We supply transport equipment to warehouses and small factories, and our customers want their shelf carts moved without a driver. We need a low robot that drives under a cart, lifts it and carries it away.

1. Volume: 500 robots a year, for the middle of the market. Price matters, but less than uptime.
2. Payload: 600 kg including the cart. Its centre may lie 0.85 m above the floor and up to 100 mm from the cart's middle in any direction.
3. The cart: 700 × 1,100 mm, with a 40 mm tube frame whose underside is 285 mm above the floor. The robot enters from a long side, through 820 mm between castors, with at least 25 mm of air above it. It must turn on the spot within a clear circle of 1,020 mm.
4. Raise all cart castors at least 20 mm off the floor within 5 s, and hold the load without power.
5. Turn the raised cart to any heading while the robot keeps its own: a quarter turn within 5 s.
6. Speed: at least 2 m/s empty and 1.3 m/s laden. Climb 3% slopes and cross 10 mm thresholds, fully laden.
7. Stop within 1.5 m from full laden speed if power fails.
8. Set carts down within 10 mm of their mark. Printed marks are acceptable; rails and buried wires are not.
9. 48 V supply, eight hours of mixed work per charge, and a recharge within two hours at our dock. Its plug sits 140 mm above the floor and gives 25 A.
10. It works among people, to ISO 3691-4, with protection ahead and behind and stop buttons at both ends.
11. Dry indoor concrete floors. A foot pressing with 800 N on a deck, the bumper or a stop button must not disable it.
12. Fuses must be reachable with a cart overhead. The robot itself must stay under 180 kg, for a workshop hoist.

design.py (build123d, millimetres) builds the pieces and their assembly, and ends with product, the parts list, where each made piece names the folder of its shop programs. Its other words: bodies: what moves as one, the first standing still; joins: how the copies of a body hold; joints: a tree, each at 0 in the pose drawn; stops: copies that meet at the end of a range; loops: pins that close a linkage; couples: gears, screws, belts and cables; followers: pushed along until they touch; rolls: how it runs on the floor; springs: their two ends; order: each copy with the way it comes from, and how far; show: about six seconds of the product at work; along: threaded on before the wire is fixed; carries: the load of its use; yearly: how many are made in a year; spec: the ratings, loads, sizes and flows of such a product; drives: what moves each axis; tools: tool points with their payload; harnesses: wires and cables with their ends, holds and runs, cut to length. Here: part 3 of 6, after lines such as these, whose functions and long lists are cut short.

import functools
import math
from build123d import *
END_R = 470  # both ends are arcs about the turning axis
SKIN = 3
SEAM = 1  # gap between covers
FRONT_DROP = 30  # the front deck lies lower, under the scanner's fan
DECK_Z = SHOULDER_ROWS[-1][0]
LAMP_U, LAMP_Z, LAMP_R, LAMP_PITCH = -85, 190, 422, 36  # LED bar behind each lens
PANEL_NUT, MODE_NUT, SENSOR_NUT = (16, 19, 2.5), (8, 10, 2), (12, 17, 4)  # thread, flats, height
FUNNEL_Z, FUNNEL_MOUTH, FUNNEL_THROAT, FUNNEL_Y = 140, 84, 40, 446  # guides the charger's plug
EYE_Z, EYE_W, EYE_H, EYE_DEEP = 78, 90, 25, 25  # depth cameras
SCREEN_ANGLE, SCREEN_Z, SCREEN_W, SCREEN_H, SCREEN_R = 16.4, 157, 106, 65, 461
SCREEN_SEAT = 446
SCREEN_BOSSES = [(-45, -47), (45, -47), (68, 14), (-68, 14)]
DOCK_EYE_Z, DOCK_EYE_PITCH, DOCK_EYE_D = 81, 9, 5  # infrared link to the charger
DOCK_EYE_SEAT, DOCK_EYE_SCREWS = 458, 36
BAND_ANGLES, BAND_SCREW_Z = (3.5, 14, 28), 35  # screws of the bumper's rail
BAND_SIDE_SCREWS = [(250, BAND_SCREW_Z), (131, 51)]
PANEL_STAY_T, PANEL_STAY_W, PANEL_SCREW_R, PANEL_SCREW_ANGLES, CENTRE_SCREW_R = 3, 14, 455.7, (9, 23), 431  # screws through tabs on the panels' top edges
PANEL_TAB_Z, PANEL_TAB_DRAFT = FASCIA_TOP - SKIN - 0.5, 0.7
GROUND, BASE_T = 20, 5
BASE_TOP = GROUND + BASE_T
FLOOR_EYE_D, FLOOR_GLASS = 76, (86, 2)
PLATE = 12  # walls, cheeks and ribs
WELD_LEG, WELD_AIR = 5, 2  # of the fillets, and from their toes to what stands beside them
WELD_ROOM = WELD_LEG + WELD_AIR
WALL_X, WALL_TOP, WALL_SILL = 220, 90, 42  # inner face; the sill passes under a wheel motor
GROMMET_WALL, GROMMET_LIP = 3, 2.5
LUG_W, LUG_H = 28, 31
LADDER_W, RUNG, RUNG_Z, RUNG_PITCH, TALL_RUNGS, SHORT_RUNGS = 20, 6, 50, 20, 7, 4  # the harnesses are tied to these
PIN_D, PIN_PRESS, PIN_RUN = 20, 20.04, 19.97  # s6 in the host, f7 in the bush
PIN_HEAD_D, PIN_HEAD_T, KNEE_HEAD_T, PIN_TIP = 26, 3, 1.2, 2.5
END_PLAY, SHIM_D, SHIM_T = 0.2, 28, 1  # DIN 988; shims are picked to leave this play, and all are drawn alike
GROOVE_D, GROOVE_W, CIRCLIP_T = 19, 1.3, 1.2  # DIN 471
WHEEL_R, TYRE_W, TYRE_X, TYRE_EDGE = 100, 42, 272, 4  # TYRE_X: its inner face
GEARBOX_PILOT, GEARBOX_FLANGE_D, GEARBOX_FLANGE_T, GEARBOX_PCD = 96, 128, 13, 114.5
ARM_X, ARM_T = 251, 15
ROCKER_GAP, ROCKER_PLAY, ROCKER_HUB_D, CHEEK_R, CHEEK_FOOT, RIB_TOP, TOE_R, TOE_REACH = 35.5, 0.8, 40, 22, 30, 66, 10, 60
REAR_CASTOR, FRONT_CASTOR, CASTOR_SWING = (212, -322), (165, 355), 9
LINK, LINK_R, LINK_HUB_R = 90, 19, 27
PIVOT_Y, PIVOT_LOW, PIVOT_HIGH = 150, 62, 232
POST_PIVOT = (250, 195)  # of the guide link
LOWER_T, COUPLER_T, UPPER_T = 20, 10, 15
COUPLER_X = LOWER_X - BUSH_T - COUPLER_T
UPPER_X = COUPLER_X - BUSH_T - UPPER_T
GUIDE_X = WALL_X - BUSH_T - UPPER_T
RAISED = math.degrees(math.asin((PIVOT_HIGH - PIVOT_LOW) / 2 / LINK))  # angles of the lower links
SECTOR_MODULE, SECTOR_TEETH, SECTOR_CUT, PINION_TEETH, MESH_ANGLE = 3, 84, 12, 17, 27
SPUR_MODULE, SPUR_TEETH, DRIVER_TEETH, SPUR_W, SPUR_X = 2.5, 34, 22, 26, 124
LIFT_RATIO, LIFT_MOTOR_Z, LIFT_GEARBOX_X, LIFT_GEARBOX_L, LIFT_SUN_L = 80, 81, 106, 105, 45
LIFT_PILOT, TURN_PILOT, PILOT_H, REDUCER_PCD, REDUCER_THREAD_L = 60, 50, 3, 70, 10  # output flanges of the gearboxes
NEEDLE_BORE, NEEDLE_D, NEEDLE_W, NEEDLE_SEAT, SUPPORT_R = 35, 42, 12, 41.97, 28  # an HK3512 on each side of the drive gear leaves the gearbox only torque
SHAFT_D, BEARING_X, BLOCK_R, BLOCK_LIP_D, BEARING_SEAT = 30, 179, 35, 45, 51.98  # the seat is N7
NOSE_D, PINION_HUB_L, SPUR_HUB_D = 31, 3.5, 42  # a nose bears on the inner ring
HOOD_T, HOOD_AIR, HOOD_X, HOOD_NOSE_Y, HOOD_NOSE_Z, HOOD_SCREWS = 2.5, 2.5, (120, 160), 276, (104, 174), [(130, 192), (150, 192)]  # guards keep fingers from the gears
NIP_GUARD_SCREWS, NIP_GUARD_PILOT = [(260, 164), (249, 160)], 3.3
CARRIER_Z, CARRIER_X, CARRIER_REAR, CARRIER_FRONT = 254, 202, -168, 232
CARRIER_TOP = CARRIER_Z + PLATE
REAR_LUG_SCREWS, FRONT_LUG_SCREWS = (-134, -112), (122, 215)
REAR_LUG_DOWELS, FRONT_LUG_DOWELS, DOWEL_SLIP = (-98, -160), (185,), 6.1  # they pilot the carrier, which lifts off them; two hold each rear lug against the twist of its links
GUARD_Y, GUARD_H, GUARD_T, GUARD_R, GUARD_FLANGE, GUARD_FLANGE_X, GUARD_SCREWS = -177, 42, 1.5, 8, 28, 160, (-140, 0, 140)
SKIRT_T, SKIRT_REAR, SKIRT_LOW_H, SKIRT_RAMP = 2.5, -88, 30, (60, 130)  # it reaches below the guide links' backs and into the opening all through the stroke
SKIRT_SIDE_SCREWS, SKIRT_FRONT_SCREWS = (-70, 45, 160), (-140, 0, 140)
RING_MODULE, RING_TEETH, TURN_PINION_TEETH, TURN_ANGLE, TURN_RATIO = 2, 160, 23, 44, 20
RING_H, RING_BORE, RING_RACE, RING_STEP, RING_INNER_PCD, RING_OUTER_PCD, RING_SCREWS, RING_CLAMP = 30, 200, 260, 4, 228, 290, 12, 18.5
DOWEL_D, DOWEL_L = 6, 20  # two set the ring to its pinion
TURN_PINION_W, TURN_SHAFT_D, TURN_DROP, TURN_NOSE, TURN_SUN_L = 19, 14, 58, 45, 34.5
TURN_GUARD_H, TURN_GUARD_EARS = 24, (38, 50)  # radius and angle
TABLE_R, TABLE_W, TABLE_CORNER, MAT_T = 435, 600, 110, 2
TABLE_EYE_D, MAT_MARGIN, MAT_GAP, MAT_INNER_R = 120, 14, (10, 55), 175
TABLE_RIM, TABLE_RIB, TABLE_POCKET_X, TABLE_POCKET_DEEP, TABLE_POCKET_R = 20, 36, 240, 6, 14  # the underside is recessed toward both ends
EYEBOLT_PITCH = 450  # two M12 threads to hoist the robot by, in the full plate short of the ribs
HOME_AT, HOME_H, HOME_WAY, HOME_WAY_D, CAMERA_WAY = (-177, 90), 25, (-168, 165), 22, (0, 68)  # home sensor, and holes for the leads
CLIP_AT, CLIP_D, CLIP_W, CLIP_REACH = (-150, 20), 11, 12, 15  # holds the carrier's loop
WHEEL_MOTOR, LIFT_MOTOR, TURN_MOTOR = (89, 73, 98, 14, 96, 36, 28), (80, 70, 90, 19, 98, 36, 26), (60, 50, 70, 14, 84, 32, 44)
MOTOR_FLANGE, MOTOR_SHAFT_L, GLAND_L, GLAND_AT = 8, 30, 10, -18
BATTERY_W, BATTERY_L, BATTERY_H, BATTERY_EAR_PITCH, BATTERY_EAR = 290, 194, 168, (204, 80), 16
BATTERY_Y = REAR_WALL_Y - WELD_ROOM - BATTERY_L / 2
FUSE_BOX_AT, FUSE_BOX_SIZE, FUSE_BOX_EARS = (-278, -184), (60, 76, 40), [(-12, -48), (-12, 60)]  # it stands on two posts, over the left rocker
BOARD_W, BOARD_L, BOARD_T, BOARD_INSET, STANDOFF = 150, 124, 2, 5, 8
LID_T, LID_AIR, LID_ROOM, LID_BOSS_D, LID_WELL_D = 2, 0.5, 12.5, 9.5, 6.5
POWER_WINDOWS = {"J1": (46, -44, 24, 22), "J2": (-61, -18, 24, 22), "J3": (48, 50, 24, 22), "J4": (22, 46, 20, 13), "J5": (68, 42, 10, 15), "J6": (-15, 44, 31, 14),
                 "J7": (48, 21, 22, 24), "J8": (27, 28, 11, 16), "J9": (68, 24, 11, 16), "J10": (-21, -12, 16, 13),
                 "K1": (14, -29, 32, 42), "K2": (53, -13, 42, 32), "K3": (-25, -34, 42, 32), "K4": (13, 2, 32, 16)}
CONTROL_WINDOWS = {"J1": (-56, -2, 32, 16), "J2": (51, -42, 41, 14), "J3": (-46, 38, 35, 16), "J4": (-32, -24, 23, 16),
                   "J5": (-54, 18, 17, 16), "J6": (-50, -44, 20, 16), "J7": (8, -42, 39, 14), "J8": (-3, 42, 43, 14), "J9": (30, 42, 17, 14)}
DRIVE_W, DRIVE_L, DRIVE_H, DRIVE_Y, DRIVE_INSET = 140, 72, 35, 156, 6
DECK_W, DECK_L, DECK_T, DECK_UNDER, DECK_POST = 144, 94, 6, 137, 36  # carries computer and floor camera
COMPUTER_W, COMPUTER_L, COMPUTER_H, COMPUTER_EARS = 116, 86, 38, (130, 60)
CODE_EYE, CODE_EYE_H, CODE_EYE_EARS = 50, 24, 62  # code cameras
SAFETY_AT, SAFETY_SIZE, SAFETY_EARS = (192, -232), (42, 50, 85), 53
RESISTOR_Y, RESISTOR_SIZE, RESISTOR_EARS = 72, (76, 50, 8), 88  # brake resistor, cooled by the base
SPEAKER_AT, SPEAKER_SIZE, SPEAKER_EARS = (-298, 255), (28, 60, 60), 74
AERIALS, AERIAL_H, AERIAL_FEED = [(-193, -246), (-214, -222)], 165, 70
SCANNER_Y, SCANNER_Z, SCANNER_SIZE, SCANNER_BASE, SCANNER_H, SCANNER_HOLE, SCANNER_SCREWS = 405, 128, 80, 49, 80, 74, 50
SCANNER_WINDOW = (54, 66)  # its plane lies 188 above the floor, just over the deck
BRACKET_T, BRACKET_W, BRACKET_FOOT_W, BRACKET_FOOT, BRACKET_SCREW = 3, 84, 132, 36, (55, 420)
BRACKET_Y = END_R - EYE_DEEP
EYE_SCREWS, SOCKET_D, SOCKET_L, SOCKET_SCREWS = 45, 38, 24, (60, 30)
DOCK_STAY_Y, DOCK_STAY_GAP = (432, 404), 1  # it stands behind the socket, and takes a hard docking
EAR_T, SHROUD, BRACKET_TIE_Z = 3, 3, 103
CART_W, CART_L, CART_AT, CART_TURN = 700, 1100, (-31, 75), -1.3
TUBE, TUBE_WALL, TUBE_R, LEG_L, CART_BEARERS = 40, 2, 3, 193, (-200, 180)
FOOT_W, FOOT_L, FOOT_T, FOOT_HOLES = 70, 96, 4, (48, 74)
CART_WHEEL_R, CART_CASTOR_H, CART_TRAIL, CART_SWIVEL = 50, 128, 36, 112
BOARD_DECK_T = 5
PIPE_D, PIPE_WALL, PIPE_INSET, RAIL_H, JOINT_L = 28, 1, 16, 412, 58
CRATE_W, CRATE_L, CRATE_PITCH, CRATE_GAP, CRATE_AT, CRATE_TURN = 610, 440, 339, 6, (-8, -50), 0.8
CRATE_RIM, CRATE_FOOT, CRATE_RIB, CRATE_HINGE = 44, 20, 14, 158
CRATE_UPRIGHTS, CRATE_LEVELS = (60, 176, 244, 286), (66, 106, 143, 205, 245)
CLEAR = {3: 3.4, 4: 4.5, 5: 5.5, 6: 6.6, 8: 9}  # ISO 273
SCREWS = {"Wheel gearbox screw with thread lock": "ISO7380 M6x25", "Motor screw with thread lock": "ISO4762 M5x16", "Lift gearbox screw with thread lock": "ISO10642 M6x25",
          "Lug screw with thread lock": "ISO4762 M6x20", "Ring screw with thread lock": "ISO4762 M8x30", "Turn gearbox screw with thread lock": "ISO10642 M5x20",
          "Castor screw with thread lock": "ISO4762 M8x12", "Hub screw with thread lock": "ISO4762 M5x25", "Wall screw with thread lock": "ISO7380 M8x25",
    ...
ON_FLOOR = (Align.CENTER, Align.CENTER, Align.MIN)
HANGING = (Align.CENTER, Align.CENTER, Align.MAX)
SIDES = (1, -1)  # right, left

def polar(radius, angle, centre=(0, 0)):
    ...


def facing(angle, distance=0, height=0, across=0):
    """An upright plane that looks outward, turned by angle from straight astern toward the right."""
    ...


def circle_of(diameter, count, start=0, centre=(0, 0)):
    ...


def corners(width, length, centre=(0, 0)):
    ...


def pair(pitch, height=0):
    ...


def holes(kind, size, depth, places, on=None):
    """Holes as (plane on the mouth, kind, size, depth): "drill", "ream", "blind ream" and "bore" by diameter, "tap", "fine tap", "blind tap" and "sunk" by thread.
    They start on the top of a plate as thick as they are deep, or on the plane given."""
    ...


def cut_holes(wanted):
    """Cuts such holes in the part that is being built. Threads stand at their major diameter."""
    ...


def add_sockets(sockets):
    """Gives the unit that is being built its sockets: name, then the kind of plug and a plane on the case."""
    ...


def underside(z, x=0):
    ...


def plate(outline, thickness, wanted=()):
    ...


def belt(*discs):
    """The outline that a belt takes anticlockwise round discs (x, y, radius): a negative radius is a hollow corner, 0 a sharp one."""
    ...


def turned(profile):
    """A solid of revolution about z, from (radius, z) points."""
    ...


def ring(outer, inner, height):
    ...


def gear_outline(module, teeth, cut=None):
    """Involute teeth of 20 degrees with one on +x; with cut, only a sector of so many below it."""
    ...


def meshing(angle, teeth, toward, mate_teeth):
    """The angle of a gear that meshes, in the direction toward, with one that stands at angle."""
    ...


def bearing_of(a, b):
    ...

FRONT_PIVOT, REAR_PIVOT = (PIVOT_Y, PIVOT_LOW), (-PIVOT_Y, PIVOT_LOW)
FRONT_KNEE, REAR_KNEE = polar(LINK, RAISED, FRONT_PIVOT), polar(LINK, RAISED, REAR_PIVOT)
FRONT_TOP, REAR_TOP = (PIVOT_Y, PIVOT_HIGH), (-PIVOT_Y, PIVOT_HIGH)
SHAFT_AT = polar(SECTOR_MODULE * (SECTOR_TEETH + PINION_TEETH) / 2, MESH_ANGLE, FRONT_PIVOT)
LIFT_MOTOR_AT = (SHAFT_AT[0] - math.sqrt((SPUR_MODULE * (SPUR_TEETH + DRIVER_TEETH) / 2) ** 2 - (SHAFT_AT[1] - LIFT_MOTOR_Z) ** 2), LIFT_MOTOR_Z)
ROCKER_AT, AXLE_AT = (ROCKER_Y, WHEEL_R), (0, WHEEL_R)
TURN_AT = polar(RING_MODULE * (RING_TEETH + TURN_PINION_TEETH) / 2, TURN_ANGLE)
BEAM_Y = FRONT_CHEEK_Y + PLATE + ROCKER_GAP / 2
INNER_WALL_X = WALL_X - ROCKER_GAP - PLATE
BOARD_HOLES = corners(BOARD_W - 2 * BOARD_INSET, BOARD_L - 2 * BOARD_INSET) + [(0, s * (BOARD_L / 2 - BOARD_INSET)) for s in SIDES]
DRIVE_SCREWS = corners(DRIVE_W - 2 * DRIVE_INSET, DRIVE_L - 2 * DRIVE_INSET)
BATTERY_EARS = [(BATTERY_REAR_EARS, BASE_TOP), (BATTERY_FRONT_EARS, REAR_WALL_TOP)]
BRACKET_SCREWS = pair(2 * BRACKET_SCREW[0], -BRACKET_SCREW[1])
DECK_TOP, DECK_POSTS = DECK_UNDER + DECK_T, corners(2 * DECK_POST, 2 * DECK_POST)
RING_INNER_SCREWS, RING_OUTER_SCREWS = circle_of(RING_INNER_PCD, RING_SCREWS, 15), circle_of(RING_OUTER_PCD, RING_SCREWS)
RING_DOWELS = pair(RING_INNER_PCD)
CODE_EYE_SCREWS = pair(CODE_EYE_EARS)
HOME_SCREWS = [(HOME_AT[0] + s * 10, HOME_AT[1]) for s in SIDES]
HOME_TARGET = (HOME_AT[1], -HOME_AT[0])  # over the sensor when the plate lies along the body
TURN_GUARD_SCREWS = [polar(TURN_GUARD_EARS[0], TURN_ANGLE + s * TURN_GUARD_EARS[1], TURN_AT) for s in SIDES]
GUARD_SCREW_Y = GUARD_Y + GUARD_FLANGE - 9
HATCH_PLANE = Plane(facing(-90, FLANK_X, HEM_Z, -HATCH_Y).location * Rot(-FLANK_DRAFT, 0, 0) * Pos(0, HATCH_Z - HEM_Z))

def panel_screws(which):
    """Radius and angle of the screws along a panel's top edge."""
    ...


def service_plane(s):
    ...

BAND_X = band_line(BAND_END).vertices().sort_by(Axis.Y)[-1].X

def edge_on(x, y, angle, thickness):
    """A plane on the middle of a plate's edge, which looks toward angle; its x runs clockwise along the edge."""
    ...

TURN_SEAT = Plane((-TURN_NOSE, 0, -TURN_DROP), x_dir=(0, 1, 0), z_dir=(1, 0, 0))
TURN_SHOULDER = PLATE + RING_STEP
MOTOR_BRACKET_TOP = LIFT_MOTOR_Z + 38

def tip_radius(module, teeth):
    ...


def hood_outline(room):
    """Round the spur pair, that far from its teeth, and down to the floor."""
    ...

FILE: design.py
def make_gear_hood():
    """It drops over the spur pair. Its nose lies between the cross rocker and the front shell"""
    (left, right), (first, last) = HOOD_X, HOOD_SCREWS
    with BuildPart() as hood:
        extrude(Plane.YZ.offset(left) * hood_outline(HOOD_AIR + HOOD_T), amount=right - left)
        with BuildSketch(Plane.XY.offset(BASE_TOP)):
            add(belt((*first, 6), (*last, 6), (last[0] + 6, LIFT_MOTOR_AT[0], 0), (first[0] - 6, LIFT_MOTOR_AT[0], 0)))
        extrude(amount=EAR_T)
        extrude(Plane.YZ.offset(left + HOOD_T) * hood_outline(HOOD_AIR), amount=right - left - 2 * HOOD_T, mode=Mode.SUBTRACT)
        with Locations((0, 0, BASE_TOP)):
            Box(WALL_X, END_R, DECK_Z, align=Align.MIN, mode=Mode.INTERSECT)
        with Locations((0, HOOD_NOSE_Y, 0), (0, HOOD_NOSE_Y, HOOD_NOSE_Z[1]), (0, HOOD_NOSE_Y - WELD_LEG, BASE_TOP + WELD_ROOM - HOOD_NOSE_Z[0])):
            Box(WALL_X, END_R, HOOD_NOSE_Z[0], align=Align.MIN, mode=Mode.SUBTRACT)
        Box(left + HOOD_T, HOOD_NOSE_Y + 2, MOTOR_BRACKET_TOP + 1, align=Align.MIN, mode=Mode.SUBTRACT)
        with Locations((right - HOOD_T, LIFT_MOTOR_AT[0] - SUPPORT_R - 1.5)):
            Box(HOOD_T, SHAFT_AT[0] - LIFT_MOTOR_AT[0] + SUPPORT_R, LIFT_MOTOR_Z + SUPPORT_R + 1.5, align=Align.MIN, mode=Mode.SUBTRACT)
        for x, diameter in ((left, SHAFT_D), (right - HOOD_T, SPUR_HUB_D)):
            extrude(Plane.YZ.offset(x) * belt(*[(SHAFT_AT[0], z, diameter / 2 + 1.5) for z in (SHAFT_AT[1], 0)]), amount=HOOD_T, mode=Mode.SUBTRACT)
        cut_holes(holes("drill", CLEAR[4], EAR_T, HOOD_SCREWS, Plane.XY.offset(BASE_TOP + EAR_T)))
    return hood.part


def make_nip_guard():
    """It arches over a lift pinion, and fills the wedge where the sector runs in"""
    room = tip_radius(SECTOR_MODULE, PINION_TEETH) + HOOD_AIR
    with BuildSketch() as outline:
        add(belt((*SHAFT_AT, room + 2 * HOOD_T), *[(*screw, 6) for screw in NIP_GUARD_SCREWS]))
        with Locations(SHAFT_AT):
            Circle(room, mode=Mode.SUBTRACT)
            Rectangle(4 * room, 2 * room, align=(Align.CENTER, Align.MAX), mode=Mode.SUBTRACT)
        with Locations(FRONT_PIVOT):
            Circle(tip_radius(SECTOR_MODULE, SECTOR_TEETH) + HOOD_AIR, mode=Mode.SUBTRACT)
    return plate(outline.sketch, LOWER_T, holes("drill", NIP_GUARD_PILOT, LOWER_T, NIP_GUARD_SCREWS))


# ================================================================ carrier and turntable
def carrier_outline():
    with BuildSketch() as outline:
        with Locations((0, (CARRIER_FRONT + CARRIER_REAR) / 2)):
            RectangleRounded(2 * (CARRIER_X - SKIRT_T), CARRIER_FRONT - CARRIER_REAR, 4)
        with Locations((0, CARRIER_REAR)):
            RectangleRounded(2 * CARRIER_X, SKIRT_REAR - SEAM - CARRIER_REAR, 2, align=(Align.CENTER, Align.MIN))
        with Locations(CAMERA_WAY):
            SlotOverall(58, 20, rotation=90, mode=Mode.SUBTRACT)
        with Locations(HOME_WAY):
            Circle(HOME_WAY_D / 2, mode=Mode.SUBTRACT)
    return outline.sketch


LUG_SCREWS, LUG_DOWELS = [[(s * (COUPLER_X + thickness / 2), y) for thickness, places in ((PLATE, front), (UPPER_T, rear)) for s in SIDES for y in places]
                          for front, rear in ((FRONT_LUG_SCREWS, REAR_LUG_SCREWS), (FRONT_LUG_DOWELS, REAR_LUG_DOWELS))]
SKIRT_SCREWS = ([facing(s * 90, CARRIER_X, CARRIER_Z + PLATE / 2, s * y) for s in SIDES for y in SKIRT_SIDE_SCREWS]
                + [facing(180, CARRIER_FRONT + SKIRT_T, CARRIER_Z + PLATE / 2, x) for x in SKIRT_FRONT_SCREWS])
SKIRT_HOLES = [(plane, "sunk", 3, SKIRT_T) for plane in SKIRT_SCREWS]
CARRIER_HOLES = (holes("bore", TURN_PILOT, PLATE, [TURN_AT]) + holes("sunk", 5, PLATE, circle_of(REDUCER_PCD, 4, 45, TURN_AT))
                 + holes("drill", CLEAR[6], PLATE, LUG_SCREWS) + holes("tap", 8, PLATE, RING_INNER_SCREWS) + holes("ream", DOWEL_D, PLATE, RING_DOWELS)
                 + holes("ream", DOWEL_SLIP, PLATE, LUG_DOWELS) + [(Plane(Pos(0, 0, -CARRIER_Z) * plane.offset(-SKIRT_T).location), "blind tap", 3, 9) for plane in SKIRT_SCREWS]
                 + holes("tap", 4, PLATE, CODE_EYE_SCREWS + HOME_SCREWS + TURN_GUARD_SCREWS + [(x, GUARD_SCREW_Y) for x in GUARD_SCREWS]) + holes("tap", 5, PLATE, [CLIP_AT]))


def make_carrier():
    return plate(carrier_outline(), PLATE, CARRIER_HOLES)


def rear_lug_outline():
    return belt((CARRIER_REAR, CARRIER_Z, 0), (*REAR_TOP, LINK_R), (REAR_LUG_DOWELS[0] + 3, CARRIER_Z - 14, 5), (REAR_LUG_DOWELS[0] + 8, CARRIER_Z, 0))


def front_lug_outline():
    return belt((FRONT_LUG_SCREWS[0] - 16, CARRIER_Z, 0), (*FRONT_TOP, LINK_R), (FRONT_LUG_SCREWS[1] + 5, CARRIER_Z - 16, 5), (FRONT_LUG_SCREWS[1] + 10, CARRIER_Z, 0))


REAR_LUG_HOLES, FRONT_LUG_HOLES = [
    holes("ream", PIN_D, thickness, [pivot]) + holes("blind tap", 6, 9.5, [(y, 0) for y in screws], edge_on(0, CARRIER_Z, 90, thickness))
    + holes("blind ream", DOWEL_D, DOWEL_L - PLATE + 1, [(y, 0) for y in dowels], edge_on(0, CARRIER_Z, 90, thickness))
    for thickness, pivot, screws, dowels in ((UPPER_T, REAR_TOP, REAR_LUG_SCREWS, REAR_LUG_DOWELS), (PLATE, FRONT_TOP, FRONT_LUG_SCREWS, FRONT_LUG_DOWELS))]


def make_rear_lug():
    return plate(rear_lug_outline(), UPPER_T, REAR_LUG_HOLES)


def make_front_lug():
    return plate(front_lug_outline(), PLATE, FRONT_LUG_HOLES)


def folded(points, thickness):
    """The section of a sheet whose outside runs anticlockwise through points, bent square at a radius of one thickness."""
    ways = [(Vector(*b) - Vector(*a)).normalized() for a, b in zip(points, points[1:])]
    inward = [Vector(-w.Y, w.X) * thickness for w in ways]
    bends = [tuple(Vector(*p) + 2 * (a + b))[:2] for p, a, b in zip(points[1:], inward, inward[1:])]
    first, last = [tuple(Vector(*points[k]) + inward[k])[:2] for k in (0, -1)]
    return belt((*points[0], 0), *[(*b, 2 * thickness) for b in bends], (*points[-1], 0), (*last, 0), *[(*b, -thickness) for b in bends[::-1]], (*first, 0))


def make_guard():
    """Its top is at z = 0 and its face at y = 0."""
    with BuildPart() as guard:
        extrude(Plane.YZ * folded([(GUARD_FLANGE, 0), (0, 0), (0, -GUARD_H)], GUARD_T), amount=GUARD_FLANGE_X, both=True)
        with BuildSketch(Plane.XZ) as wings:
            with Locations(*[(s * (CARRIER_X + GUARD_FLANGE_X) / 2, -GUARD_H / 2) for s in SIDES]):
                Rectangle(CARRIER_X - GUARD_FLANGE_X, GUARD_H)
            fillet(wings.vertices().group_by(Axis.Y)[-1].sort_by(Axis.X)[::3], GUARD_R)
            with Locations(*[(s * (GUARD_FLANGE_X + 1), 0) for s in SIDES]):  # bend reliefs
                Rectangle(2, 6 * GUARD_T, mode=Mode.SUBTRACT)
        extrude(amount=-GUARD_T)
        cut_holes(holes("drill", CLEAR[4], GUARD_T, [(x, GUARD_SCREW_Y - GUARD_Y) for x in GUARD_SCREWS], Plane.XY))
    return guard.part


def skirt_cutouts():
    """Seen from the side: it is shallower over the wheel motors, and slips over the heads of the front lugs' pins."""
    low, high = CARRIER_Z - GUARD_H, CARRIER_Z - SKIRT_LOW_H
    with BuildSketch() as cutouts:
        Polygon((SKIRT_REAR, low), (SKIRT_RAMP[1], low), (SKIRT_RAMP[0], high), (SKIRT_REAR, high), align=None)
        add(belt(*[(PIVOT_Y, z, PIN_HEAD_D / 2 + 1) for z in (PIVOT_HIGH, low - SKIRT_T)]))
    return cutouts.sketch

def make_skirt():
    front = CARRIER_FRONT + SKIRT_T
    with BuildPart() as skirt:
        with BuildSketch(Plane.XY.offset(CARRIER_TOP)):
            add(folded([(CARRIER_X, SKIRT_REAR), (CARRIER_X, front), (-CARRIER_X, front), (-CARRIER_X, SKIRT_REAR)], SKIRT_T))
        extrude(amount=-PLATE - GUARD_H)
        extrude(Plane.YZ * skirt_cutouts(), amount=CARRIER_X, both=True, mode=Mode.SUBTRACT)
        cut_holes(SKIRT_HOLES)
    return skirt.part


def make_turntable_guard():
    """A collar round the pinion, open toward the ring"""
    room = tip_radius(RING_MODULE, TURN_PINION_TEETH) + HOOD_AIR
    ears = [polar(TURN_GUARD_EARS[0], s * TURN_GUARD_EARS[1]) for s in SIDES]
    with BuildPart() as collar:
        Cylinder(room + 4, TURN_GUARD_H, align=ON_FLOOR)
        with BuildSketch():
            for ear in ears:
                add(belt((0, 0, 14), (*ear, 6)))
        extrude(amount=EAR_T)
        Hole(room)
        with Locations((-math.hypot(*TURN_AT), 0)):
            Cylinder(tip_radius(RING_MODULE, RING_TEETH) + HOOD_AIR, TURN_GUARD_H, align=ON_FLOOR, mode=Mode.SUBTRACT)
        cut_holes(holes("drill", CLEAR[4], EAR_T, ears))
    return collar.part


def make_ring_inner():
    with BuildPart() as race:
        add(ring(RING_RACE, RING_BORE, RING_H - RING_STEP + 1))
        with Locations(*[(x, y, RING_CLAMP + 9) for x, y in RING_INNER_SCREWS]):
            CounterBoreHole(CLEAR[8] / 2, 7.5, 9)
        with BuildSketch():  # a hole and a slot for the dowels
            with Locations(RING_DOWELS[0]):
                Circle(DOWEL_D / 2 + 0.05)
            with Locations(RING_DOWELS[1]):
                SlotCenterToCenter(2, DOWEL_D + 0.1)
        extrude(amount=RING_H, mode=Mode.SUBTRACT)
    return race.part


def make_dowel():
    r = DOWEL_D / 2
    return turned([(0, 0), (r - 0.3, 0), (r, 1.2), (r, DOWEL_L - 1.2), (r - 0.3, DOWEL_L), (0, DOWEL_L)])


def make_ring_gear():
    with BuildPart() as race:
        extrude(Plane.XY.offset(RING_STEP) * gear_outline(RING_MODULE, RING_TEETH), amount=RING_H - RING_STEP, dir=(0, 0, 1))
        Cylinder(RING_RACE / 2 + 0.04, RING_H, align=ON_FLOOR, mode=Mode.SUBTRACT)
        with Locations(*[(x, y, RING_H) for x, y in RING_OUTER_SCREWS]):
            Cylinder(4, 17, align=HANGING, mode=Mode.SUBTRACT)
    return race.part


def table_outline(inset=0, eye=TABLE_EYE_D / 2):
    with BuildSketch() as outline:
        Circle(TABLE_R - inset)
        Rectangle(3 * TABLE_R, TABLE_W - 2 * inset, mode=Mode.INTERSECT)
        fillet([v for v in outline.vertices() if abs(v.Y) > 1], TABLE_CORNER - inset)
        Circle(eye, mode=Mode.SUBTRACT)  # for the upper camera
    return outline.sketch


TABLE_HOLES = holes("sunk", 8, PLATE, RING_OUTER_SCREWS) + holes("tap", 6, PLATE, [HOME_TARGET]) + holes("tap", 12, PLATE, pair(EYEBOLT_PITCH))


def table_pockets():
    with BuildSketch() as pockets:
        add(table_outline(TABLE_RIM))
        Rectangle(2 * TABLE_R, TABLE_RIB, mode=Mode.SUBTRACT)
        Rectangle(2 * TABLE_POCKET_X, TABLE_W, mode=Mode.SUBTRACT)
        fillet([v for v in pockets.vertices() if abs(v.X) < TABLE_POCKET_X + 1 or abs(v.Y) < TABLE_RIB], TABLE_POCKET_R)
    return pockets.sketch


def make_load_plate():
    with BuildPart() as table:
        add(plate(table_outline(), PLATE, TABLE_HOLES))
        extrude(table_pockets(), amount=TABLE_POCKET_DEEP, dir=(0, 0, 1), mode=Mode.SUBTRACT)
    return table.part


def mat_outline():
    with BuildSketch() as outline:
        add(table_outline(MAT_MARGIN, MAT_INNER_R))
        with Locations(MAT_GAP):
            Rectangle(TABLE_R, TABLE_R, align=Align.MIN, mode=Mode.INTERSECT)
    return outline.sketch


def make_grip_mat():
    return plate(mat_outline(), MAT_T)


# ================================================================ brackets, boards, sensors and controls
BRACKET_TIE = [(0, BRACKET_TIE_Z + s * RUNG) for s in SIDES]
COMPUTER_SOCKETS = {"link": ("Micro-Fit 2x3", facing(0, COMPUTER_L / 2, 10, 40)), **{
    name: (kind, facing(0, COMPUTER_L / 2, z, x)) for name, kind, x, z in (
        ("aerial 1", "SMA", -33, 27), ("aerial 2", "SMA", -47, 27), ("rear eye", "USB-A", -13, 27), ("floor eye", "USB-A", 12, 27),
        ("load eye", "USB-A", 40, 27), ("scanner", "RJ45", -44, 11), ("front eye", "USB-A", -20, 11))}}
DRIVE_SOCKETS = {"supply": ("XT60", facing(0, DRIVE_L / 2, DRIVE_H / 2, -45)), "control": ("Micro-Fit 2x3", facing(0, DRIVE_L / 2, DRIVE_H / 2, 45))}
WHEEL_DRIVE_SOCKETS = {name: (kind, facing(0, DRIVE_L / 2, DRIVE_H / 2 + 4, x)) for name, kind, x in (("supply", "SB50", -40), ("resistor", "XT30", 10), ("control", "Micro-Fit 2x6", 45))}
WHEEL_DRIVE_SOCKETS |= {f"{name} {k}": (kind, facing(90 * s, DRIVE_W / 2, DRIVE_H / 2 + 4, s * y))
                        for k, s in enumerate(SIDES, 1) for name, kind, y in (("motor", "MR60", 14), ("feedback", "Micro-Fit 2x3", -10))}
LIFT_DRIVE_SOCKETS = DRIVE_SOCKETS | {"motor 1": ("MR60", Plane((-5, 22, DRIVE_H))), "feedback 1": ("Micro-Fit 2x3", Plane((-48, 22, DRIVE_H)))}
BATTERY_SOCKETS, BATTERY_LEAD = {"bms": ("Micro-Fit 2x3", facing(180, BATTERY_Y + BATTERY_L / 2, 105, -70))}, facing(-90, BATTERY_W / 2 + 2, 172, 298)
FUSE_BOX_SOCKETS = {"battery": ("SB50", Plane(facing(0, FUSE_BOX_SIZE[1] / 2, 24, -9).location))}
FUSE_BOX_LEADS = {"charger": facing(0, FUSE_BOX_SIZE[1] / 2, 10, 20), "feed": facing(90, FUSE_BOX_SIZE[0] / 2, 33, -17),
                  "branches": facing(90, FUSE_BOX_SIZE[0] / 2, 19, -17), "dock": facing(90, FUSE_BOX_SIZE[0] / 2, 6, -17)}
SAFETY_SOCKETS = {"io": ("JST PHD 2x15", Plane((0, 12, SAFETY_SIZE[2]))),
                  **{axis: ("Micro-Fit 2x3", Plane((x, -12, SAFETY_SIZE[2]))) for axis, x in (("Right", -13), ("Left", 0), ("Turn", 13))}}
CODE_EYE_SOCKETS = {"usb": ("USB-C", facing(180, CODE_EYE / 2, CODE_EYE_H / 2))}
EYE_SOCKETS = {"usb": ("USB-C", Plane((1 - EYE_W / 2, 0, 7), x_dir=(0, 1, 0), z_dir=(-1, 0, 0)))}
SCANNER_SOCKETS = {"io": ("M12 8", facing(90, SCANNER_SIZE / 2, 18, -15)), "data": ("RJ45", facing(-90, SCANNER_SIZE / 2, 22, 15))}
HOME_SOCKETS = {"io": ("M8 4", facing(180, 10, 14))}
DISPLAY_SOCKETS = {"io": ("JST XH 4", facing(0, 10, -7.5))}
LAMP_SOCKETS = {"io": ("JST GH 4", underside(-EAR_T))}
STOP_SOCKETS, BUTTON_SOCKETS = {"io": ("JST PH 4", underside(-28))}, {"io": ("JST PH 2", underside(-24))}
KEY_SOCKETS = {"io": ("JST PHD 2x3", underside(-24))}
MODE_SOCKETS, DOCK_EYE_SOCKETS = {"io": ("JST SH 2", underside(-24))}, {"io": ("JST PH 4", underside(-2 * EAR_T))}
SPEAKER_SOCKETS = {"io": ("JST PH 2", Plane.XY.offset(SPEAKER_SIZE[2]))}
PILOT_SOCKETS = {"io": ("JST PH 2", facing(90, 24, -13))}


def end_bracket(points):
    """Stands behind a fascia, toward -y, on a foot that is wider than the rest; it holds the depth camera"""
    foot = [(-BRACKET_Y, BASE_TOP + BRACKET_FOOT), (-BRACKET_Y, BASE_TOP), (BRACKET_FOOT - BRACKET_Y, BASE_TOP)]
    with BuildPart() as bracket:
        extrude(Plane.YZ * folded(points + foot[1:], BRACKET_T), amount=BRACKET_W / 2, both=True)
        extrude(Plane.YZ * folded(foot, BRACKET_T), amount=BRACKET_FOOT_W / 2, both=True)
        cut_holes(holes("drill", CLEAR[5] + 1, BRACKET_T, BRACKET_SCREWS, Plane.XY.offset(BASE_TOP + BRACKET_T)))
        cut_holes(holes("drill", CLEAR[3], BRACKET_T, pair(EYE_SCREWS, EYE_Z), facing(0, BRACKET_Y)))
        cut_holes(holes("drill", RUNG, BRACKET_T, BRACKET_TIE, facing(0, BRACKET_Y)))
    return bracket.part


SOCKET_SHELF, DOCK_STAY_NOTCH = CENTRE_SCREW_R - 8, (PLATE + 10, DOCK_STAY_Y[0] + 1.5 - BRACKET_Y + BRACKET_FOOT)
SOCKET_HOLES = (holes("tap", 3, BRACKET_T, corners(*SOCKET_SCREWS), facing(0, BRACKET_Y, FUNNEL_Z))
                + holes("tap", 4, BRACKET_T, [(0, -CENTRE_SCREW_R)], Plane.XY.offset(PANEL_TAB_Z)))


def make_socket_bracket():
    with BuildPart() as bracket:
        add(end_bracket([(-SOCKET_SHELF, PANEL_TAB_Z), (-BRACKET_Y, PANEL_TAB_Z)]))
        cut_holes(SOCKET_HOLES + holes("drill", SOCKET_D + 1, BRACKET_T, [(0, FUNNEL_Z)], facing(0, BRACKET_Y)))
        with Locations((0, BRACKET_FOOT - BRACKET_Y, BASE_TOP)):
            Box(*DOCK_STAY_NOTCH, BRACKET_T, align=(Align.CENTER, Align.MAX, Align.MIN), mode=Mode.SUBTRACT)
    return bracket.part


SCANNER_SHELF = SCANNER_Y - SCANNER_SCREWS / 2 - 10


def make_scanner_bracket():
    with BuildPart() as bracket:
        add(end_bracket([(-SCANNER_SHELF, SCANNER_Z), (-BRACKET_Y, SCANNER_Z)]))
        cut_holes(holes("drill", CLEAR[5], BRACKET_T, corners(SCANNER_SCREWS, SCANNER_SCREWS, (0, -SCANNER_Y)), Plane.XY.offset(SCANNER_Z)))
    return bracket.part


def oblong(width, length, radius):
    with BuildSketch() as outline:
        RectangleRounded(width, length, radius)
    return outline.sketch


DECK_HOLES = holes("sunk", 5, DECK_T, DECK_POSTS) + holes("tap", 4, DECK_T, corners(*COMPUTER_EARS) + CODE_EYE_SCREWS)


def make_computer_deck():
    return plate(oblong(DECK_W, DECK_L, 5), DECK_T, DECK_HOLES)


def board_outline():
    return oblong(BOARD_W, BOARD_L, 3)


def make_control_board():
    return plate(board_outline(), BOARD_T, holes("drill", 3.2, BOARD_T, BOARD_HOLES))


def make_power_board():
    return plate(board_outline(), BOARD_T, holes("drill", 3.2, BOARD_T, BOARD_HOLES))


def board_lid(windows):
    """It stands on the board's top face, at z = 0, and its skirt reaches down to the base"""
    width, length, hem = BOARD_W + 2 * LID_AIR, BOARD_L + 2 * LID_AIR, LID_AIR - STANDOFF - BOARD_T
    with BuildPart() as lid:
        extrude(Plane.XY.offset(hem) * oblong(width + 2 * LID_T, length + 2 * LID_T, 4 + LID_T), amount=LID_ROOM + LID_T - hem)
        extrude(Plane.XY.offset(hem) * oblong(width, length, 4), amount=LID_ROOM - hem, mode=Mode.SUBTRACT)
        with Locations(*BOARD_HOLES[4:]):
            Cylinder(LID_BOSS_D / 2, LID_ROOM, align=ON_FLOOR)
            with Locations((0, 0, LID_ROOM + LID_T)):
                CounterBoreHole(CLEAR[3] / 2 + 0.2, LID_WELL_D / 2, LID_ROOM)
        with BuildSketch(Plane.XY.offset(LID_ROOM)):
            for x, y, *size in windows.values():
                with Locations((x, y)):
                    Rectangle(*size)
        extrude(amount=LID_T, mode=Mode.SUBTRACT)
    return lid.part


def make_control_lid():
    return board_lid(CONTROL_WINDOWS)


def make_power_lid():
    return board_lid(POWER_WINDOWS)


def make_floor_glass():
    with BuildPart() as glass:
        Cylinder(FLOOR_GLASS[0] / 2, FLOOR_GLASS[1], align=ON_FLOOR)
    return glass.part


def eared_box(size, screws, hole=CLEAR[4], radius=4):
    """The case of a bought unit, on z = 0, with a flange for its screws."""
    with BuildPart() as case:
        extrude(oblong(*size[:2], radius), amount=size[2])
        with BuildSketch():
            RectangleRounded(*[2 * max(abs(place[k]) for place in screws) + 12 for k in (0, 1)], 3)
            with Locations(*screws):
                Circle(hole / 2, mode=Mode.SUBTRACT)
        extrude(amount=EAR_T)
    return case.part


def make_computer():
    with BuildPart() as case:
        add(eared_box((COMPUTER_W, COMPUTER_L, COMPUTER_H), corners(*COMPUTER_EARS)))
        with Locations((0, 0, COMPUTER_H)), GridLocations(8, 0, 13, 1):
            Box(4, COMPUTER_L, 4, align=HANGING, mode=Mode.SUBTRACT)
        add_sockets(COMPUTER_SOCKETS)
    return case.part


def make_code_camera():  # lens and ring light look toward +z
    with BuildPart() as camera:
        add(eared_box((CODE_EYE, CODE_EYE, CODE_EYE_H), CODE_EYE_SCREWS))
        with Locations((0, 0, CODE_EYE_H)):
            Cylinder(21, 3, align=HANGING, mode=Mode.SUBTRACT)
            Cylinder(8, 6)
        add_sockets(CODE_EYE_SOCKETS)
    return camera.part


def make_safety_controller():
    with BuildPart() as case:
        add(eared_box(SAFETY_SIZE, pair(SAFETY_EARS)))
        add_sockets(SAFETY_SOCKETS)
    return case.part


def make_speaker():
    with BuildPart() as case:
        add(eared_box(SPEAKER_SIZE, [(0, s * SPEAKER_EARS / 2) for s in SIDES]))
        with Locations(Plane.YZ.offset(SPEAKER_SIZE[0] / 2)), Locations((0, SPEAKER_SIZE[2] / 2)):
            Cone(8, 24, 6, align=HANGING, mode=Mode.SUBTRACT)
        add_sockets(SPEAKER_SOCKETS)
    return case.part


def make_brake_resistor():
    return eared_box(RESISTOR_SIZE, pair(RESISTOR_EARS))


def make_servo_drive(sockets):  # stackable, cooled through the base plate
    with BuildPart() as case:
        add(plate(oblong(DRIVE_W, DRIVE_L, 4), DRIVE_H, holes("drill", CLEAR[4], DRIVE_H, DRIVE_SCREWS)))
        add_sockets(sockets)
    return case.part


def make_battery():
    with BuildPart() as pack:
        extrude(Pos(0, BATTERY_Y, BASE_TOP) * oblong(BATTERY_W, BATTERY_L, 6), amount=BATTERY_H)
        for ears, z in BATTERY_EARS:
            with BuildSketch(Plane.XY.offset(z)):
                for x, y in ears:
                    add(belt((x, y, BATTERY_EAR / 2), (x, BATTERY_Y, BATTERY_EAR / 2)))
                with Locations(*ears):
                    Circle(CLEAR[5] / 2 + 0.5, mode=Mode.SUBTRACT)
            extrude(amount=EAR_T)
        with Locations(BATTERY_LEAD):
            Cylinder(12, GLAND_L, align=HANGING)
        with Locations(*[(s * (BATTERY_W / 2 - 38), BATTERY_Y, BASE_TOP + BATTERY_H) for s in SIDES]):  # sunk handles
            Box(50, 110, 22, align=HANGING, mode=Mode.SUBTRACT)
            Box(14, 110, 5, align=HANGING)
        add_sockets(BATTERY_SOCKETS)
    return pack.part


def make_fuse_box():
    """Its lid looks toward -x, at the hatch"""
    depth, length, height = FUSE_BOX_SIZE
    with BuildPart() as case:
        extrude(oblong(depth, length, 2), amount=height)
        add(plate(belt(*[(*ear, 7) for ear in FUSE_BOX_EARS]), EAR_T, holes("drill", CLEAR[5] + 1, EAR_T, FUSE_BOX_EARS)))
        extrude(facing(-90, depth / 2, height / 2) * oblong(length - 8, height - 4, 4), amount=LID_T)
        add_sockets(FUSE_BOX_SOCKETS)
    return case.part


def make_charge_socket():
    """Its flange bears at z = 0, and the charger's plug comes from +z."""
    with BuildPart() as socket:
        extrude(oblong(48, 42, 4), amount=-SOCKET_L)
        add(Pos(0, 0, -EAR_T) * plate(oblong(SOCKET_SCREWS[0] + 12, 42, 4), EAR_T, holes("drill", CLEAR[3], EAR_T, corners(*SOCKET_SCREWS))))
        Cylinder(SOCKET_D / 2, BRACKET_T + 0.5, align=ON_FLOOR)
        with PolarLocations(10, 5, 90):
            Cylinder(3, SOCKET_L, mode=Mode.SUBTRACT)
        add_sockets(PILOT_SOCKETS)
    return socket.part


def make_depth_camera():
    with BuildPart() as camera:
        with BuildSketch():
            SlotOverall(EYE_W, EYE_H)
        extrude(amount=EYE_DEEP)
        add(make_camera_glass(), mode=Mode.SUBTRACT)
        with GridLocations(EYE_SCREWS, 0, 2, 1):
            Cylinder(1.5, 5, align=ON_FLOOR, mode=Mode.SUBTRACT)
        add_sockets(EYE_SOCKETS)
    return camera.part


def make_camera_glass():
    with BuildPart() as glass:
        with BuildSketch(Plane.XY.offset(EYE_DEEP)):
            SlotOverall(EYE_W - 7, EYE_H - 7)
            with Locations((-10, 0)):  # pattern projector
                Circle(3.5, mode=Mode.SUBTRACT)
        extrude(amount=-1)
    return glass.part


def make_scanner():
    low, high = SCANNER_WINDOW
    with BuildPart() as scanner:
        extrude(oblong(SCANNER_SIZE, SCANNER_SIZE, 12), amount=SCANNER_BASE)
        add(turned([(0, SCANNER_BASE), (35, SCANNER_BASE), (35, low - 1), (31, low), (34, high), (35, high),
                    (35, SCANNER_H - 2), (33, SCANNER_H), (0, SCANNER_H)]))
        with GridLocations(SCANNER_SCREWS, SCANNER_SCREWS, 2, 2):
            Cylinder(2.5, 11, align=ON_FLOOR, mode=Mode.SUBTRACT)
        add_sockets(SCANNER_SOCKETS)
    return scanner.part


def backing(screws, margin):
    """The plate by which a unit is screwed to bosses: its face is at z = 0."""
    with BuildPart() as back:
        with BuildSketch():
            add(belt(*[(*screw, margin) for screw in screws]))
            with Locations(*screws):
                Circle(CLEAR[3] / 2, mode=Mode.SUBTRACT)
        extrude(amount=-EAR_T)
    return back.part


def make_display():
    with BuildPart() as display:
        add(backing(SCREEN_BOSSES, 5))
        Box(SCREEN_W + 10, SCREEN_H + 5, 8, align=ON_FLOOR)
        extrude(oblong(SCREEN_W, SCREEN_H, 2), amount=SCREEN_R - SCREEN_SEAT)
        Box(20, 20, 12, align=HANGING)
        add_sockets(DISPLAY_SOCKETS)
    return display.part


def make_dock_sensor():
    with BuildPart() as sensor:
        add(backing(pair(DOCK_EYE_SCREWS), 6))
        with GridLocations(DOCK_EYE_PITCH, 0, 2, 1):
            Cylinder(DOCK_EYE_D / 2, 11, align=ON_FLOOR)
        Box(14, 9, 2 * EAR_T, align=HANGING)
        add_sockets(DOCK_EYE_SOCKETS)
    return sensor.part


def make_led_bar():
    with BuildPart() as bar:
        add(backing(pair(LAMP_PITCH), 5))
        with GridLocations(8, 0, 3, 1):
            Box(5, 5, 1.6, align=ON_FLOOR)
        add_sockets(LAMP_SOCKETS)
    return bar.part


STOP_TRAVEL = 4


def make_stop_body():
    with BuildPart() as switch:
        add(turned([(0, -28), (7.5, -28), (7.5, -12), (8, -12), (8, 0), (22, 0), (22, 1), (11, 1), (11, 6), (6.05, 6), (6.05, -STOP_TRAVEL), (0, -STOP_TRAVEL)]))
        add_sockets(STOP_SOCKETS)
    return switch.part


def make_stop_head():
    with BuildPart() as head:
        with Locations((0, 0, 6.5 + STOP_TRAVEL)):
            Cylinder(15, 10, align=ON_FLOOR)
        fillet(head.edges().sort_by(Axis.Z)[-1], 6)
        Cylinder(6, 12, align=ON_FLOOR)
    return head.part


def make_push_button(thread, sockets):
    r = thread / 2
    with BuildPart() as button:
        add(turned([(0, -24), (r - 1, -24), (r - 1, -12), (r, -12), (r, 0), (r + 1.2, 0), (r + 1.2, 1.2), (r, 2), (r - 2, 2), (r - 2, 3), (0, 3)]))
        add_sockets(sockets)
    return button.part


def make_main_switch():
    with BuildPart() as switch:
        add(make_push_button(PANEL_NUT[0], KEY_SOCKETS))
        Box(1.6, 7, 20, mode=Mode.SUBTRACT)  # keyway
    return switch.part


def make_nut(thread, flats, height):
    with BuildPart() as nut:
        with BuildSketch():
            RegularPolygon(flats / 2, 6, major_radius=False)
            Circle(thread / 2, mode=Mode.SUBTRACT)
        extrude(amount=height)
    return nut.part


LIMIT_L = 30
LIMIT_SOCKETS = {"io": ("M8 4", Plane.XY.offset(LIMIT_L))}


def make_limit_sensor():
    with BuildPart() as sensor:
        add(turned([(0, 0), (6, 0), (6, LIMIT_L - 4), (5, LIMIT_L - 3), (5, LIMIT_L), (0, LIMIT_L)]))
        add_sockets(LIMIT_SOCKETS)
    return sensor.part


def make_home_sensor():
    with BuildPart() as sensor:
        add(eared_box((12, 20, HOME_H), pair(20), radius=0.5))
        add_sockets(HOME_SOCKETS)
    return sensor.part


def make_aerial():
    return turned([(0, -BASE_T), (2.5, -BASE_T), (2.5, 0), (12, 0), (12, 18), (6, 26), (5, AERIAL_H), (0, AERIAL_H)])


def make_cable_clip():
    """Hangs under z = 0 by its screw at the origin"""
    with BuildPart() as clip:
        with BuildSketch(Plane.XZ):
            with Locations((-CLIP_W / 2, 0)):
                Rectangle(CLIP_REACH + CLIP_W / 2, GUARD_T, align=(Align.MIN, Align.MAX))
            with Locations((CLIP_REACH, -CLIP_D / 2 - 2.1)):
                Circle(CLIP_D / 2 + 2)
                Circle(CLIP_D / 2, mode=Mode.SUBTRACT)
        extrude(amount=CLIP_W / 2, both=True)
        Hole(CLEAR[5] / 2)
    return clip.part


def make_grommet(hole):
    bore, lip, top = hole / 2 - GROMMET_WALL, hole / 2 + GROMMET_LIP, PLATE + GROMMET_LIP
    return turned([(bore, -GROMMET_LIP), (hole / 2, -GROMMET_LIP), (lip, -1), (lip, 0), (hole / 2, 0),
                   (hole / 2, PLATE), (lip, PLATE), (lip, PLATE + 1), (hole / 2, top), (bore, top)])


def make_standoff():
    with BuildPart() as spacer:
        add(make_nut(3, 5.5, STANDOFF))
        with Locations((0, 0, 2)):
            Cylinder(1.5, 2 + 6, align=HANGING)
    return spacer.part


@functools.cache
def make_screw(name):
    standard, size = SCREWS[name].split()
    d, length = map(float, size.lstrip("M").split("x"))
    r = d / 2
    if standard == "ISO4762":
        head = {3: 5.5, 4: 7, 5: 8.5, 6: 10, 8: 13, 12: 18}[d] / 2
        top = [(r, 0), (head, 0), (head, 0.9 * d), (head - 0.1 * d, d), (0, d)]
    elif standard == "ISO10642":
        top = [(r, -0.62 * d), (1.12 * d, 0), (0, 0)]
    else:
        head, high = {2.9: (2.75, 2.4), 4.2: (4, 3.1), 6: (5.25, 3.3), 8: (7, 4.4)}.get(d, (0.95 * d, 0.55 * d))
        top = [(r, 0), (head, 0), (head, 0.15 * high), (0.9 * head, 0.45 * high), (0.5 * head, high), (0, high)]
    with BuildPart() as screw:
        add(turned([(0, -length), (0.8 * r, -length), (r, 0.2 * r - length), *top]))
        with BuildSketch(Plane.XY.offset(top[-1][1])):
            RegularPolygon((0.4 if standard == "ISO4762" else 0.31) * d, 6, major_radius=False)
        extrude(amount=-0.4 * d, mode=Mode.SUBTRACT)
    return screw.part


# ================================================================ the load: a cart and its crates
LEGS = corners(CART_W - TUBE, CART_L - TUBE)
RAIL_CORNERS = corners(CART_W - 2 * PIPE_INSET, CART_L - 2 * PIPE_INSET)
RAIL_GAP = PIPE_D / 2 + 3  # from a post's axis to the end of a rail
END_RAIL_L, SIDE_RAIL_L = [size - 2 * (PIPE_INSET + RAIL_GAP) for size in (CART_W, CART_L)]


def make_pipe(length):
    return ring(PIPE_D, PIPE_D - 2 * PIPE_WALL, length)


def make_cart_frame():
    """Square tube, with its top at z = 0; the rail's posts stand on the legs."""
    tubes = ([(Plane((x, y, -LEG_L)), LEG_L) for x, y in LEGS]
             + [(Plane((x, TUBE - TUBE_WALL / 2 - CART_L / 2, -TUBE / 2), x_dir=(1, 0, 0), z_dir=(0, 1, 0)), CART_L - 2 * TUBE + TUBE_WALL) for x, _ in LEGS[::2]]
             + [(Plane((TUBE - TUBE_WALL / 2 - CART_W / 2, y, -TUBE / 2), x_dir=(0, 1, 0), z_dir=(1, 0, 0)), CART_W - 2 * TUBE + TUBE_WALL)
                for y in (LEGS[0][1], LEGS[1][1], *CART_BEARERS)])
    with BuildPart() as frame:
        for plane, length in tubes:
            with BuildSketch(plane):
                RectangleRounded(TUBE, TUBE, TUBE_R)
                Rectangle(TUBE - 2 * TUBE_WALL, TUBE - 2 * TUBE_WALL, mode=Mode.SUBTRACT)
            extrude(amount=length)
        with Locations(*[(x, y, -LEG_L) for x, y in LEGS]):
            Box(FOOT_W, FOOT_L, FOOT_T, align=HANGING)
            with GridLocations(*FOOT_HOLES, 2, 2):  # bolt heads
                Cylinder(5.5, 4, align=ON_FLOOR)
        with Locations(*LEGS):
            Box(TUBE - TUBE_WALL, TUBE - TUBE_WALL, TUBE_WALL, align=HANGING)
        with Locations(*RAIL_CORNERS):
            add(make_pipe(RAIL_H + PIPE_D / 2))
    return frame.part


def make_cart_deck():
    with BuildPart() as deck:
        with BuildSketch():
            Rectangle(CART_W, CART_L)
            with GridLocations(CART_W, CART_L, 2, 2):
                RectangleRounded(4 * PIPE_INSET, 4 * PIPE_INSET, 10, mode=Mode.SUBTRACT)
        extrude(amount=BOARD_DECK_T)
    return deck.part


def make_rail_clamp():
    """The post comes from below, the rails from +x and +y."""
    outer = PIPE_D / 2 + 2
    with BuildPart() as clamp:
        Cylinder(outer + 0.5, 2 * outer + 1)
        for plane in (Plane.YZ, Plane(Vector(), x_dir=(-1, 0, 0), z_dir=(0, 1, 0))):
            with Locations(plane):
                Cylinder(outer, JOINT_L, align=ON_FLOOR)
                with Locations((0, 0, RAIL_GAP + 8)):  # bolt and nut
                    Cylinder(5.5, 2 * outer + 6, rotation=(0, 90, 0))
                with Locations((0, 0, RAIL_GAP)):
                    Cylinder(PIPE_D / 2, JOINT_L, align=ON_FLOOR, mode=Mode.SUBTRACT)
        with Locations((0, 0, PIPE_D / 2)):
            Cylinder(PIPE_D / 2, JOINT_L, align=HANGING, mode=Mode.SUBTRACT)
    return clamp.part


def make_cart_castor(trail):
    """The fork under its plate at z = 0; with a trail it swivels, and has a brake pedal."""
    axle, crown = CART_WHEEL_R - CART_CASTOR_H, -16 if trail else -EAR_T
    with BuildPart() as fork:
        extrude(Plane.YZ * belt((trail, axle, 13), (30 + trail, crown - 20, 0), (30 + trail, crown, 0), (-30, crown, 0), (-30, crown - 20 + trail / 3, 0)), amount=23, both=True)
        with Locations((0, 0, crown - 3)):
            Box(40, 200, 100, align=HANGING, mode=Mode.SUBTRACT)
        with Locations(Plane.YZ), Locations((trail, axle)):
            Cylinder(6, 56)
        if trail:
            Cylinder(30, 17, align=HANGING)
            extrude(Plane.YZ * belt((62, crown - 1.5, 1.5), (88, crown - 8, 1.5), (108, crown - 2, 1.5)), amount=16, both=True)
    with BuildPart() as castor:
        add(fork.part, rotation=(0, 0, CART_SWIVEL if trail else 0))
        Box(FOOT_W, FOOT_L, EAR_T, align=HANGING)
        with GridLocations(*FOOT_HOLES, 2, 2):  # bolts and nuts
            Cylinder(5.5, EAR_T + 6, align=HANGING)
            Cylinder(3, EAR_T + 11, align=HANGING)
    return castor.part


def make_cart_wheel():
    with BuildPart() as wheel:
        Cylinder(CART_WHEEL_R, 32)
        fillet(wheel.edges().filter_by(GeomType.CIRCLE), 6)
        Hole(33)
    return wheel.part


def make_cart_hub():
    half = [(6.05, 19.5), (12, 19.5), (14, 8), (28, 8), (30, 15), (33, 15)]
    return turned(half + [(r, -z) for r, z in half[::-1]])


@functools.cache
def make_crate():
    """A folding crate, standing on z = 0."""
    neck = CRATE_PITCH - CRATE_RIM
    with BuildPart() as crate:
        Box(CRATE_W - 2 * CRATE_RIB - 6, CRATE_L - 2 * CRATE_RIB - 6, CRATE_PITCH, align=ON_FLOOR)
        for z, height in ((0, CRATE_FOOT), (neck, CRATE_RIM)):
            extrude(Plane.XY.offset(z) * oblong(CRATE_W, CRATE_L, 6), amount=height)
        with Locations(*[(s * x, 0) for s in SIDES for x in CRATE_UPRIGHTS]):  # ribs and hinges of the folding sides
            Box(4, CRATE_L - 6, neck, align=ON_FLOOR)
        with Locations(*[(0, 0, z) for z in CRATE_LEVELS]):
            Box(2 * CRATE_UPRIGHTS[-1], CRATE_L - 6, 4)
        with Locations(*[(x, y, CRATE_HINGE) for reach in CRATE_UPRIGHTS[:2] for x, y in corners(2 * reach, CRATE_L - 20)]):
            Box(16, 19, 14)
        with Locations(*[(x, y, CRATE_HINGE) for x, y in corners(CRATE_W - 70, CRATE_L - 20)]):
            Box(62, 19, 10)
        with Locations(*corners(CRATE_W - 24, CRATE_L - 24)):
            Box(19, 19, neck, align=ON_FLOOR)
        with GridLocations(0, 0.53 * CRATE_L, 1, 2):  # ribs and label fields of the end flaps
            Box(CRATE_W - 6, 4, neck, align=ON_FLOOR)
        with Locations(*[(0, 0, z) for z in (CRATE_HINGE - 8, CRATE_HINGE + 8, neck - 14)]):
            Box(CRATE_W - 6, CRATE_L - 30, 4)
        with GridLocations(0, 0.72 * CRATE_L, 1, 2):
            Box(CRATE_W - 14, 40, 90, align=ON_FLOOR)
            with Locations((0, 0, 90)):
                Box(CRATE_W - 6, 0.19 * CRATE_L, 4)
        with Locations((0, 0, 6)):
            Box(CRATE_W - 2 * CRATE_RIB - 12, CRATE_L - 2 * CRATE_RIB - 12, CRATE_PITCH, align=ON_FLOOR, mode=Mode.SUBTRACT)
        for s in SIDES:  # hand holds
            with BuildSketch(Plane.YZ.offset(s * CRATE_W / 2)):
                with Locations((0, neck + 8), (0, -1)):
                    Trapezoid(160, 18, 40)
            extrude(amount=CRATE_RIB, both=True, mode=Mode.SUBTRACT)
        with Locations(*[(x, y, neck + z) for x, y in corners(CRATE_W - 60, CRATE_L) for z in (17, 33)]), GridLocations(17, 0, 3, 1):
            Box(14, 20, 13, mode=Mode.SUBTRACT)
    return crate.part


# ================================================================ places
def upright(s, x, thickness, at=(0, 0), angle=0):
    """Place of a plate that is drawn in side view, with its inner face x from the middle on side s."""
    return Plane.YZ.offset(x if s > 0 else -x - thickness).location * Pos(*at) * Rot(0, 0, angle)


def on_axis(s, x, at, way=1, angle=0):
    """Place on a cross axis, x from the middle on side s: z points outward, or inward if way is -1."""
    return Plane((s * x, *at), x_dir=(0, *polar(1, angle)), z_dir=(s * way, 0, 0)).location


def athwart(y, x=0):
    """Place of a plate that stands across the robot, with its rear face at y."""
    return facing(180, y, 0, -x).location


def spread(frames, places, z=0, turn=Location()):
    """The same pattern of places in each frame."""
    return [frame * Pos(*place, z) * turn for frame in frames for place in places]


HERE, OVER, AHEAD = Location(), Rot(180, 0, 0), Rot(0, 0, 180)
ENDS = (HERE, AHEAD)  # rear, front
LAMP_ENDS = (HERE, Pos(0, 0, -FRONT_DROP) * AHEAD)
PIVOTS, KNEES, TOPS = (FRONT_PIVOT, REAR_PIVOT), (FRONT_KNEE, REAR_KNEE), (FRONT_TOP, REAR_TOP)
OUTER_X, CHEEK_X = WALL_X + PLATE, WALL_X + PLATE + ROCKER_GAP
BAND_LUG_R = math.sqrt((END_R - SKIN) ** 2 - (LUG_W / 2) ** 2)  # its edges bear on the fascia
FLANK_LUGS, END_LUGS = [[facing(s * 90, BAND_X - BASE_T, 0, -s * y) for s in SIDES] for y, _ in BAND_SIDE_SCREWS]
BAND_LUGS = [facing(s * angle, BAND_LUG_R - BASE_T) for s in SIDES for angle in BAND_ANGLES] + FLANK_LUGS
ROCKERS = [on_axis(s, OUTER_X + ROCKER_GAP / 2, ROCKER_AT) for s in SIDES] + [athwart(BEAM_Y) * Pos(*AXLE_AT)]  # the middles of their hubs
LINK_HUBS = [on_axis(s, WALL_X - ROCKER_GAP / 2, at) for s in SIDES for at in PIVOTS]

CASTORS = [(s * x, y) for x, y in (REAR_CASTOR, FRONT_CASTOR) for s in SIDES]
WHEELS = [on_axis(s, TYRE_X, AXLE_AT) for s in SIDES]
WHEEL_GEARBOXES = [on_axis(s, ARM_X, AXLE_AT) for s in SIDES]
WHEEL_MOTORS = [on_axis(s, ARM_X - GEARBOX_FLANGE_T, AXLE_AT) for s in SIDES]
SHAFT_ANGLE = meshing(RAISED, SECTOR_TEETH, MESH_ANGLE, PINION_TEETH)
SHAFT = on_axis(1, 0, SHAFT_AT, 1, SHAFT_ANGLE)
LIFT_GEARBOX = on_axis(1, LIFT_GEARBOX_X, LIFT_MOTOR_AT, 1, 90)
LIFT_INPUT = LIFT_GEARBOX * Pos(0, 0, -LIFT_GEARBOX_L)
LIFT_OUTPUT = on_axis(1, LIFT_GEARBOX_X, LIFT_MOTOR_AT, 1, meshing(SHAFT_ANGLE, SPUR_TEETH, bearing_of(SHAFT_AT, LIFT_MOTOR_AT), DRIVER_TEETH))
TURN_GEARBOX = Pos(*TURN_AT, CARRIER_Z)
TURN_INPUT = TURN_GEARBOX * TURN_SEAT.location
TURN_OUTPUT = TURN_GEARBOX * Rot(0, 0, meshing(0, RING_TEETH, TURN_ANGLE, TURN_PINION_TEETH))
MOTORS = [*[(at, WHEEL_MOTOR) for at in WHEEL_MOTORS], (LIFT_INPUT, LIFT_MOTOR), (TURN_INPUT, TURN_MOTOR)]
# The free end of each link pin, where its shim lies: post pins, knee pins, front lug pins and both ends of the guide pins.
PIN_ENDS = ([on_axis(s, x - END_PLAY, at, -1) for x, places in ((GUIDE_X, [POST_PIVOT]), (UPPER_X, KNEES), (UPPER_X, [FRONT_TOP]), (UPPER_X, [REAR_TOP]))
             for s in SIDES for at in places] + [on_axis(s, GUIDE_X + UPPER_T + END_PLAY, REAR_TOP) for s in SIDES])
IN_GROOVE = (GROOVE_W - CIRCLIP_T) / 2
ROCKER_PINS = [at * Pos(0, 0, ROCKER_GAP / 2 + PLATE) for at in ROCKERS]
BASE_PINS = [at for s in SIDES for at in (on_axis(s, OUTER_X, FRONT_PIVOT), on_axis(s, INNER_WALL_X, REAR_PIVOT, -1, 90))]  # the rear ones go in from inside, clear of the rockers
TURN_PINION_FACE = TURN_OUTPUT * Pos(0, 0, TURN_SHOULDER + TURN_PINION_W)
PANEL_SCREWS = [end * Pos(*polar(*screw), PANEL_TAB_Z + SKIN) for end, panels in zip(LAMP_ENDS, (("centre", "right", "left"), ("front",))) for which in panels for screw in panel_screws(which)]
MAIN_SWITCH, RELEASE_BUTTON = [AHEAD * service_plane(s).location for s in SIDES]
RESISTOR = Pos(0, RESISTOR_Y, BASE_TOP)
FUSE_BOX, HATCH = Pos(*FUSE_BOX_AT, DECK_UNDER), HATCH_PLANE.location
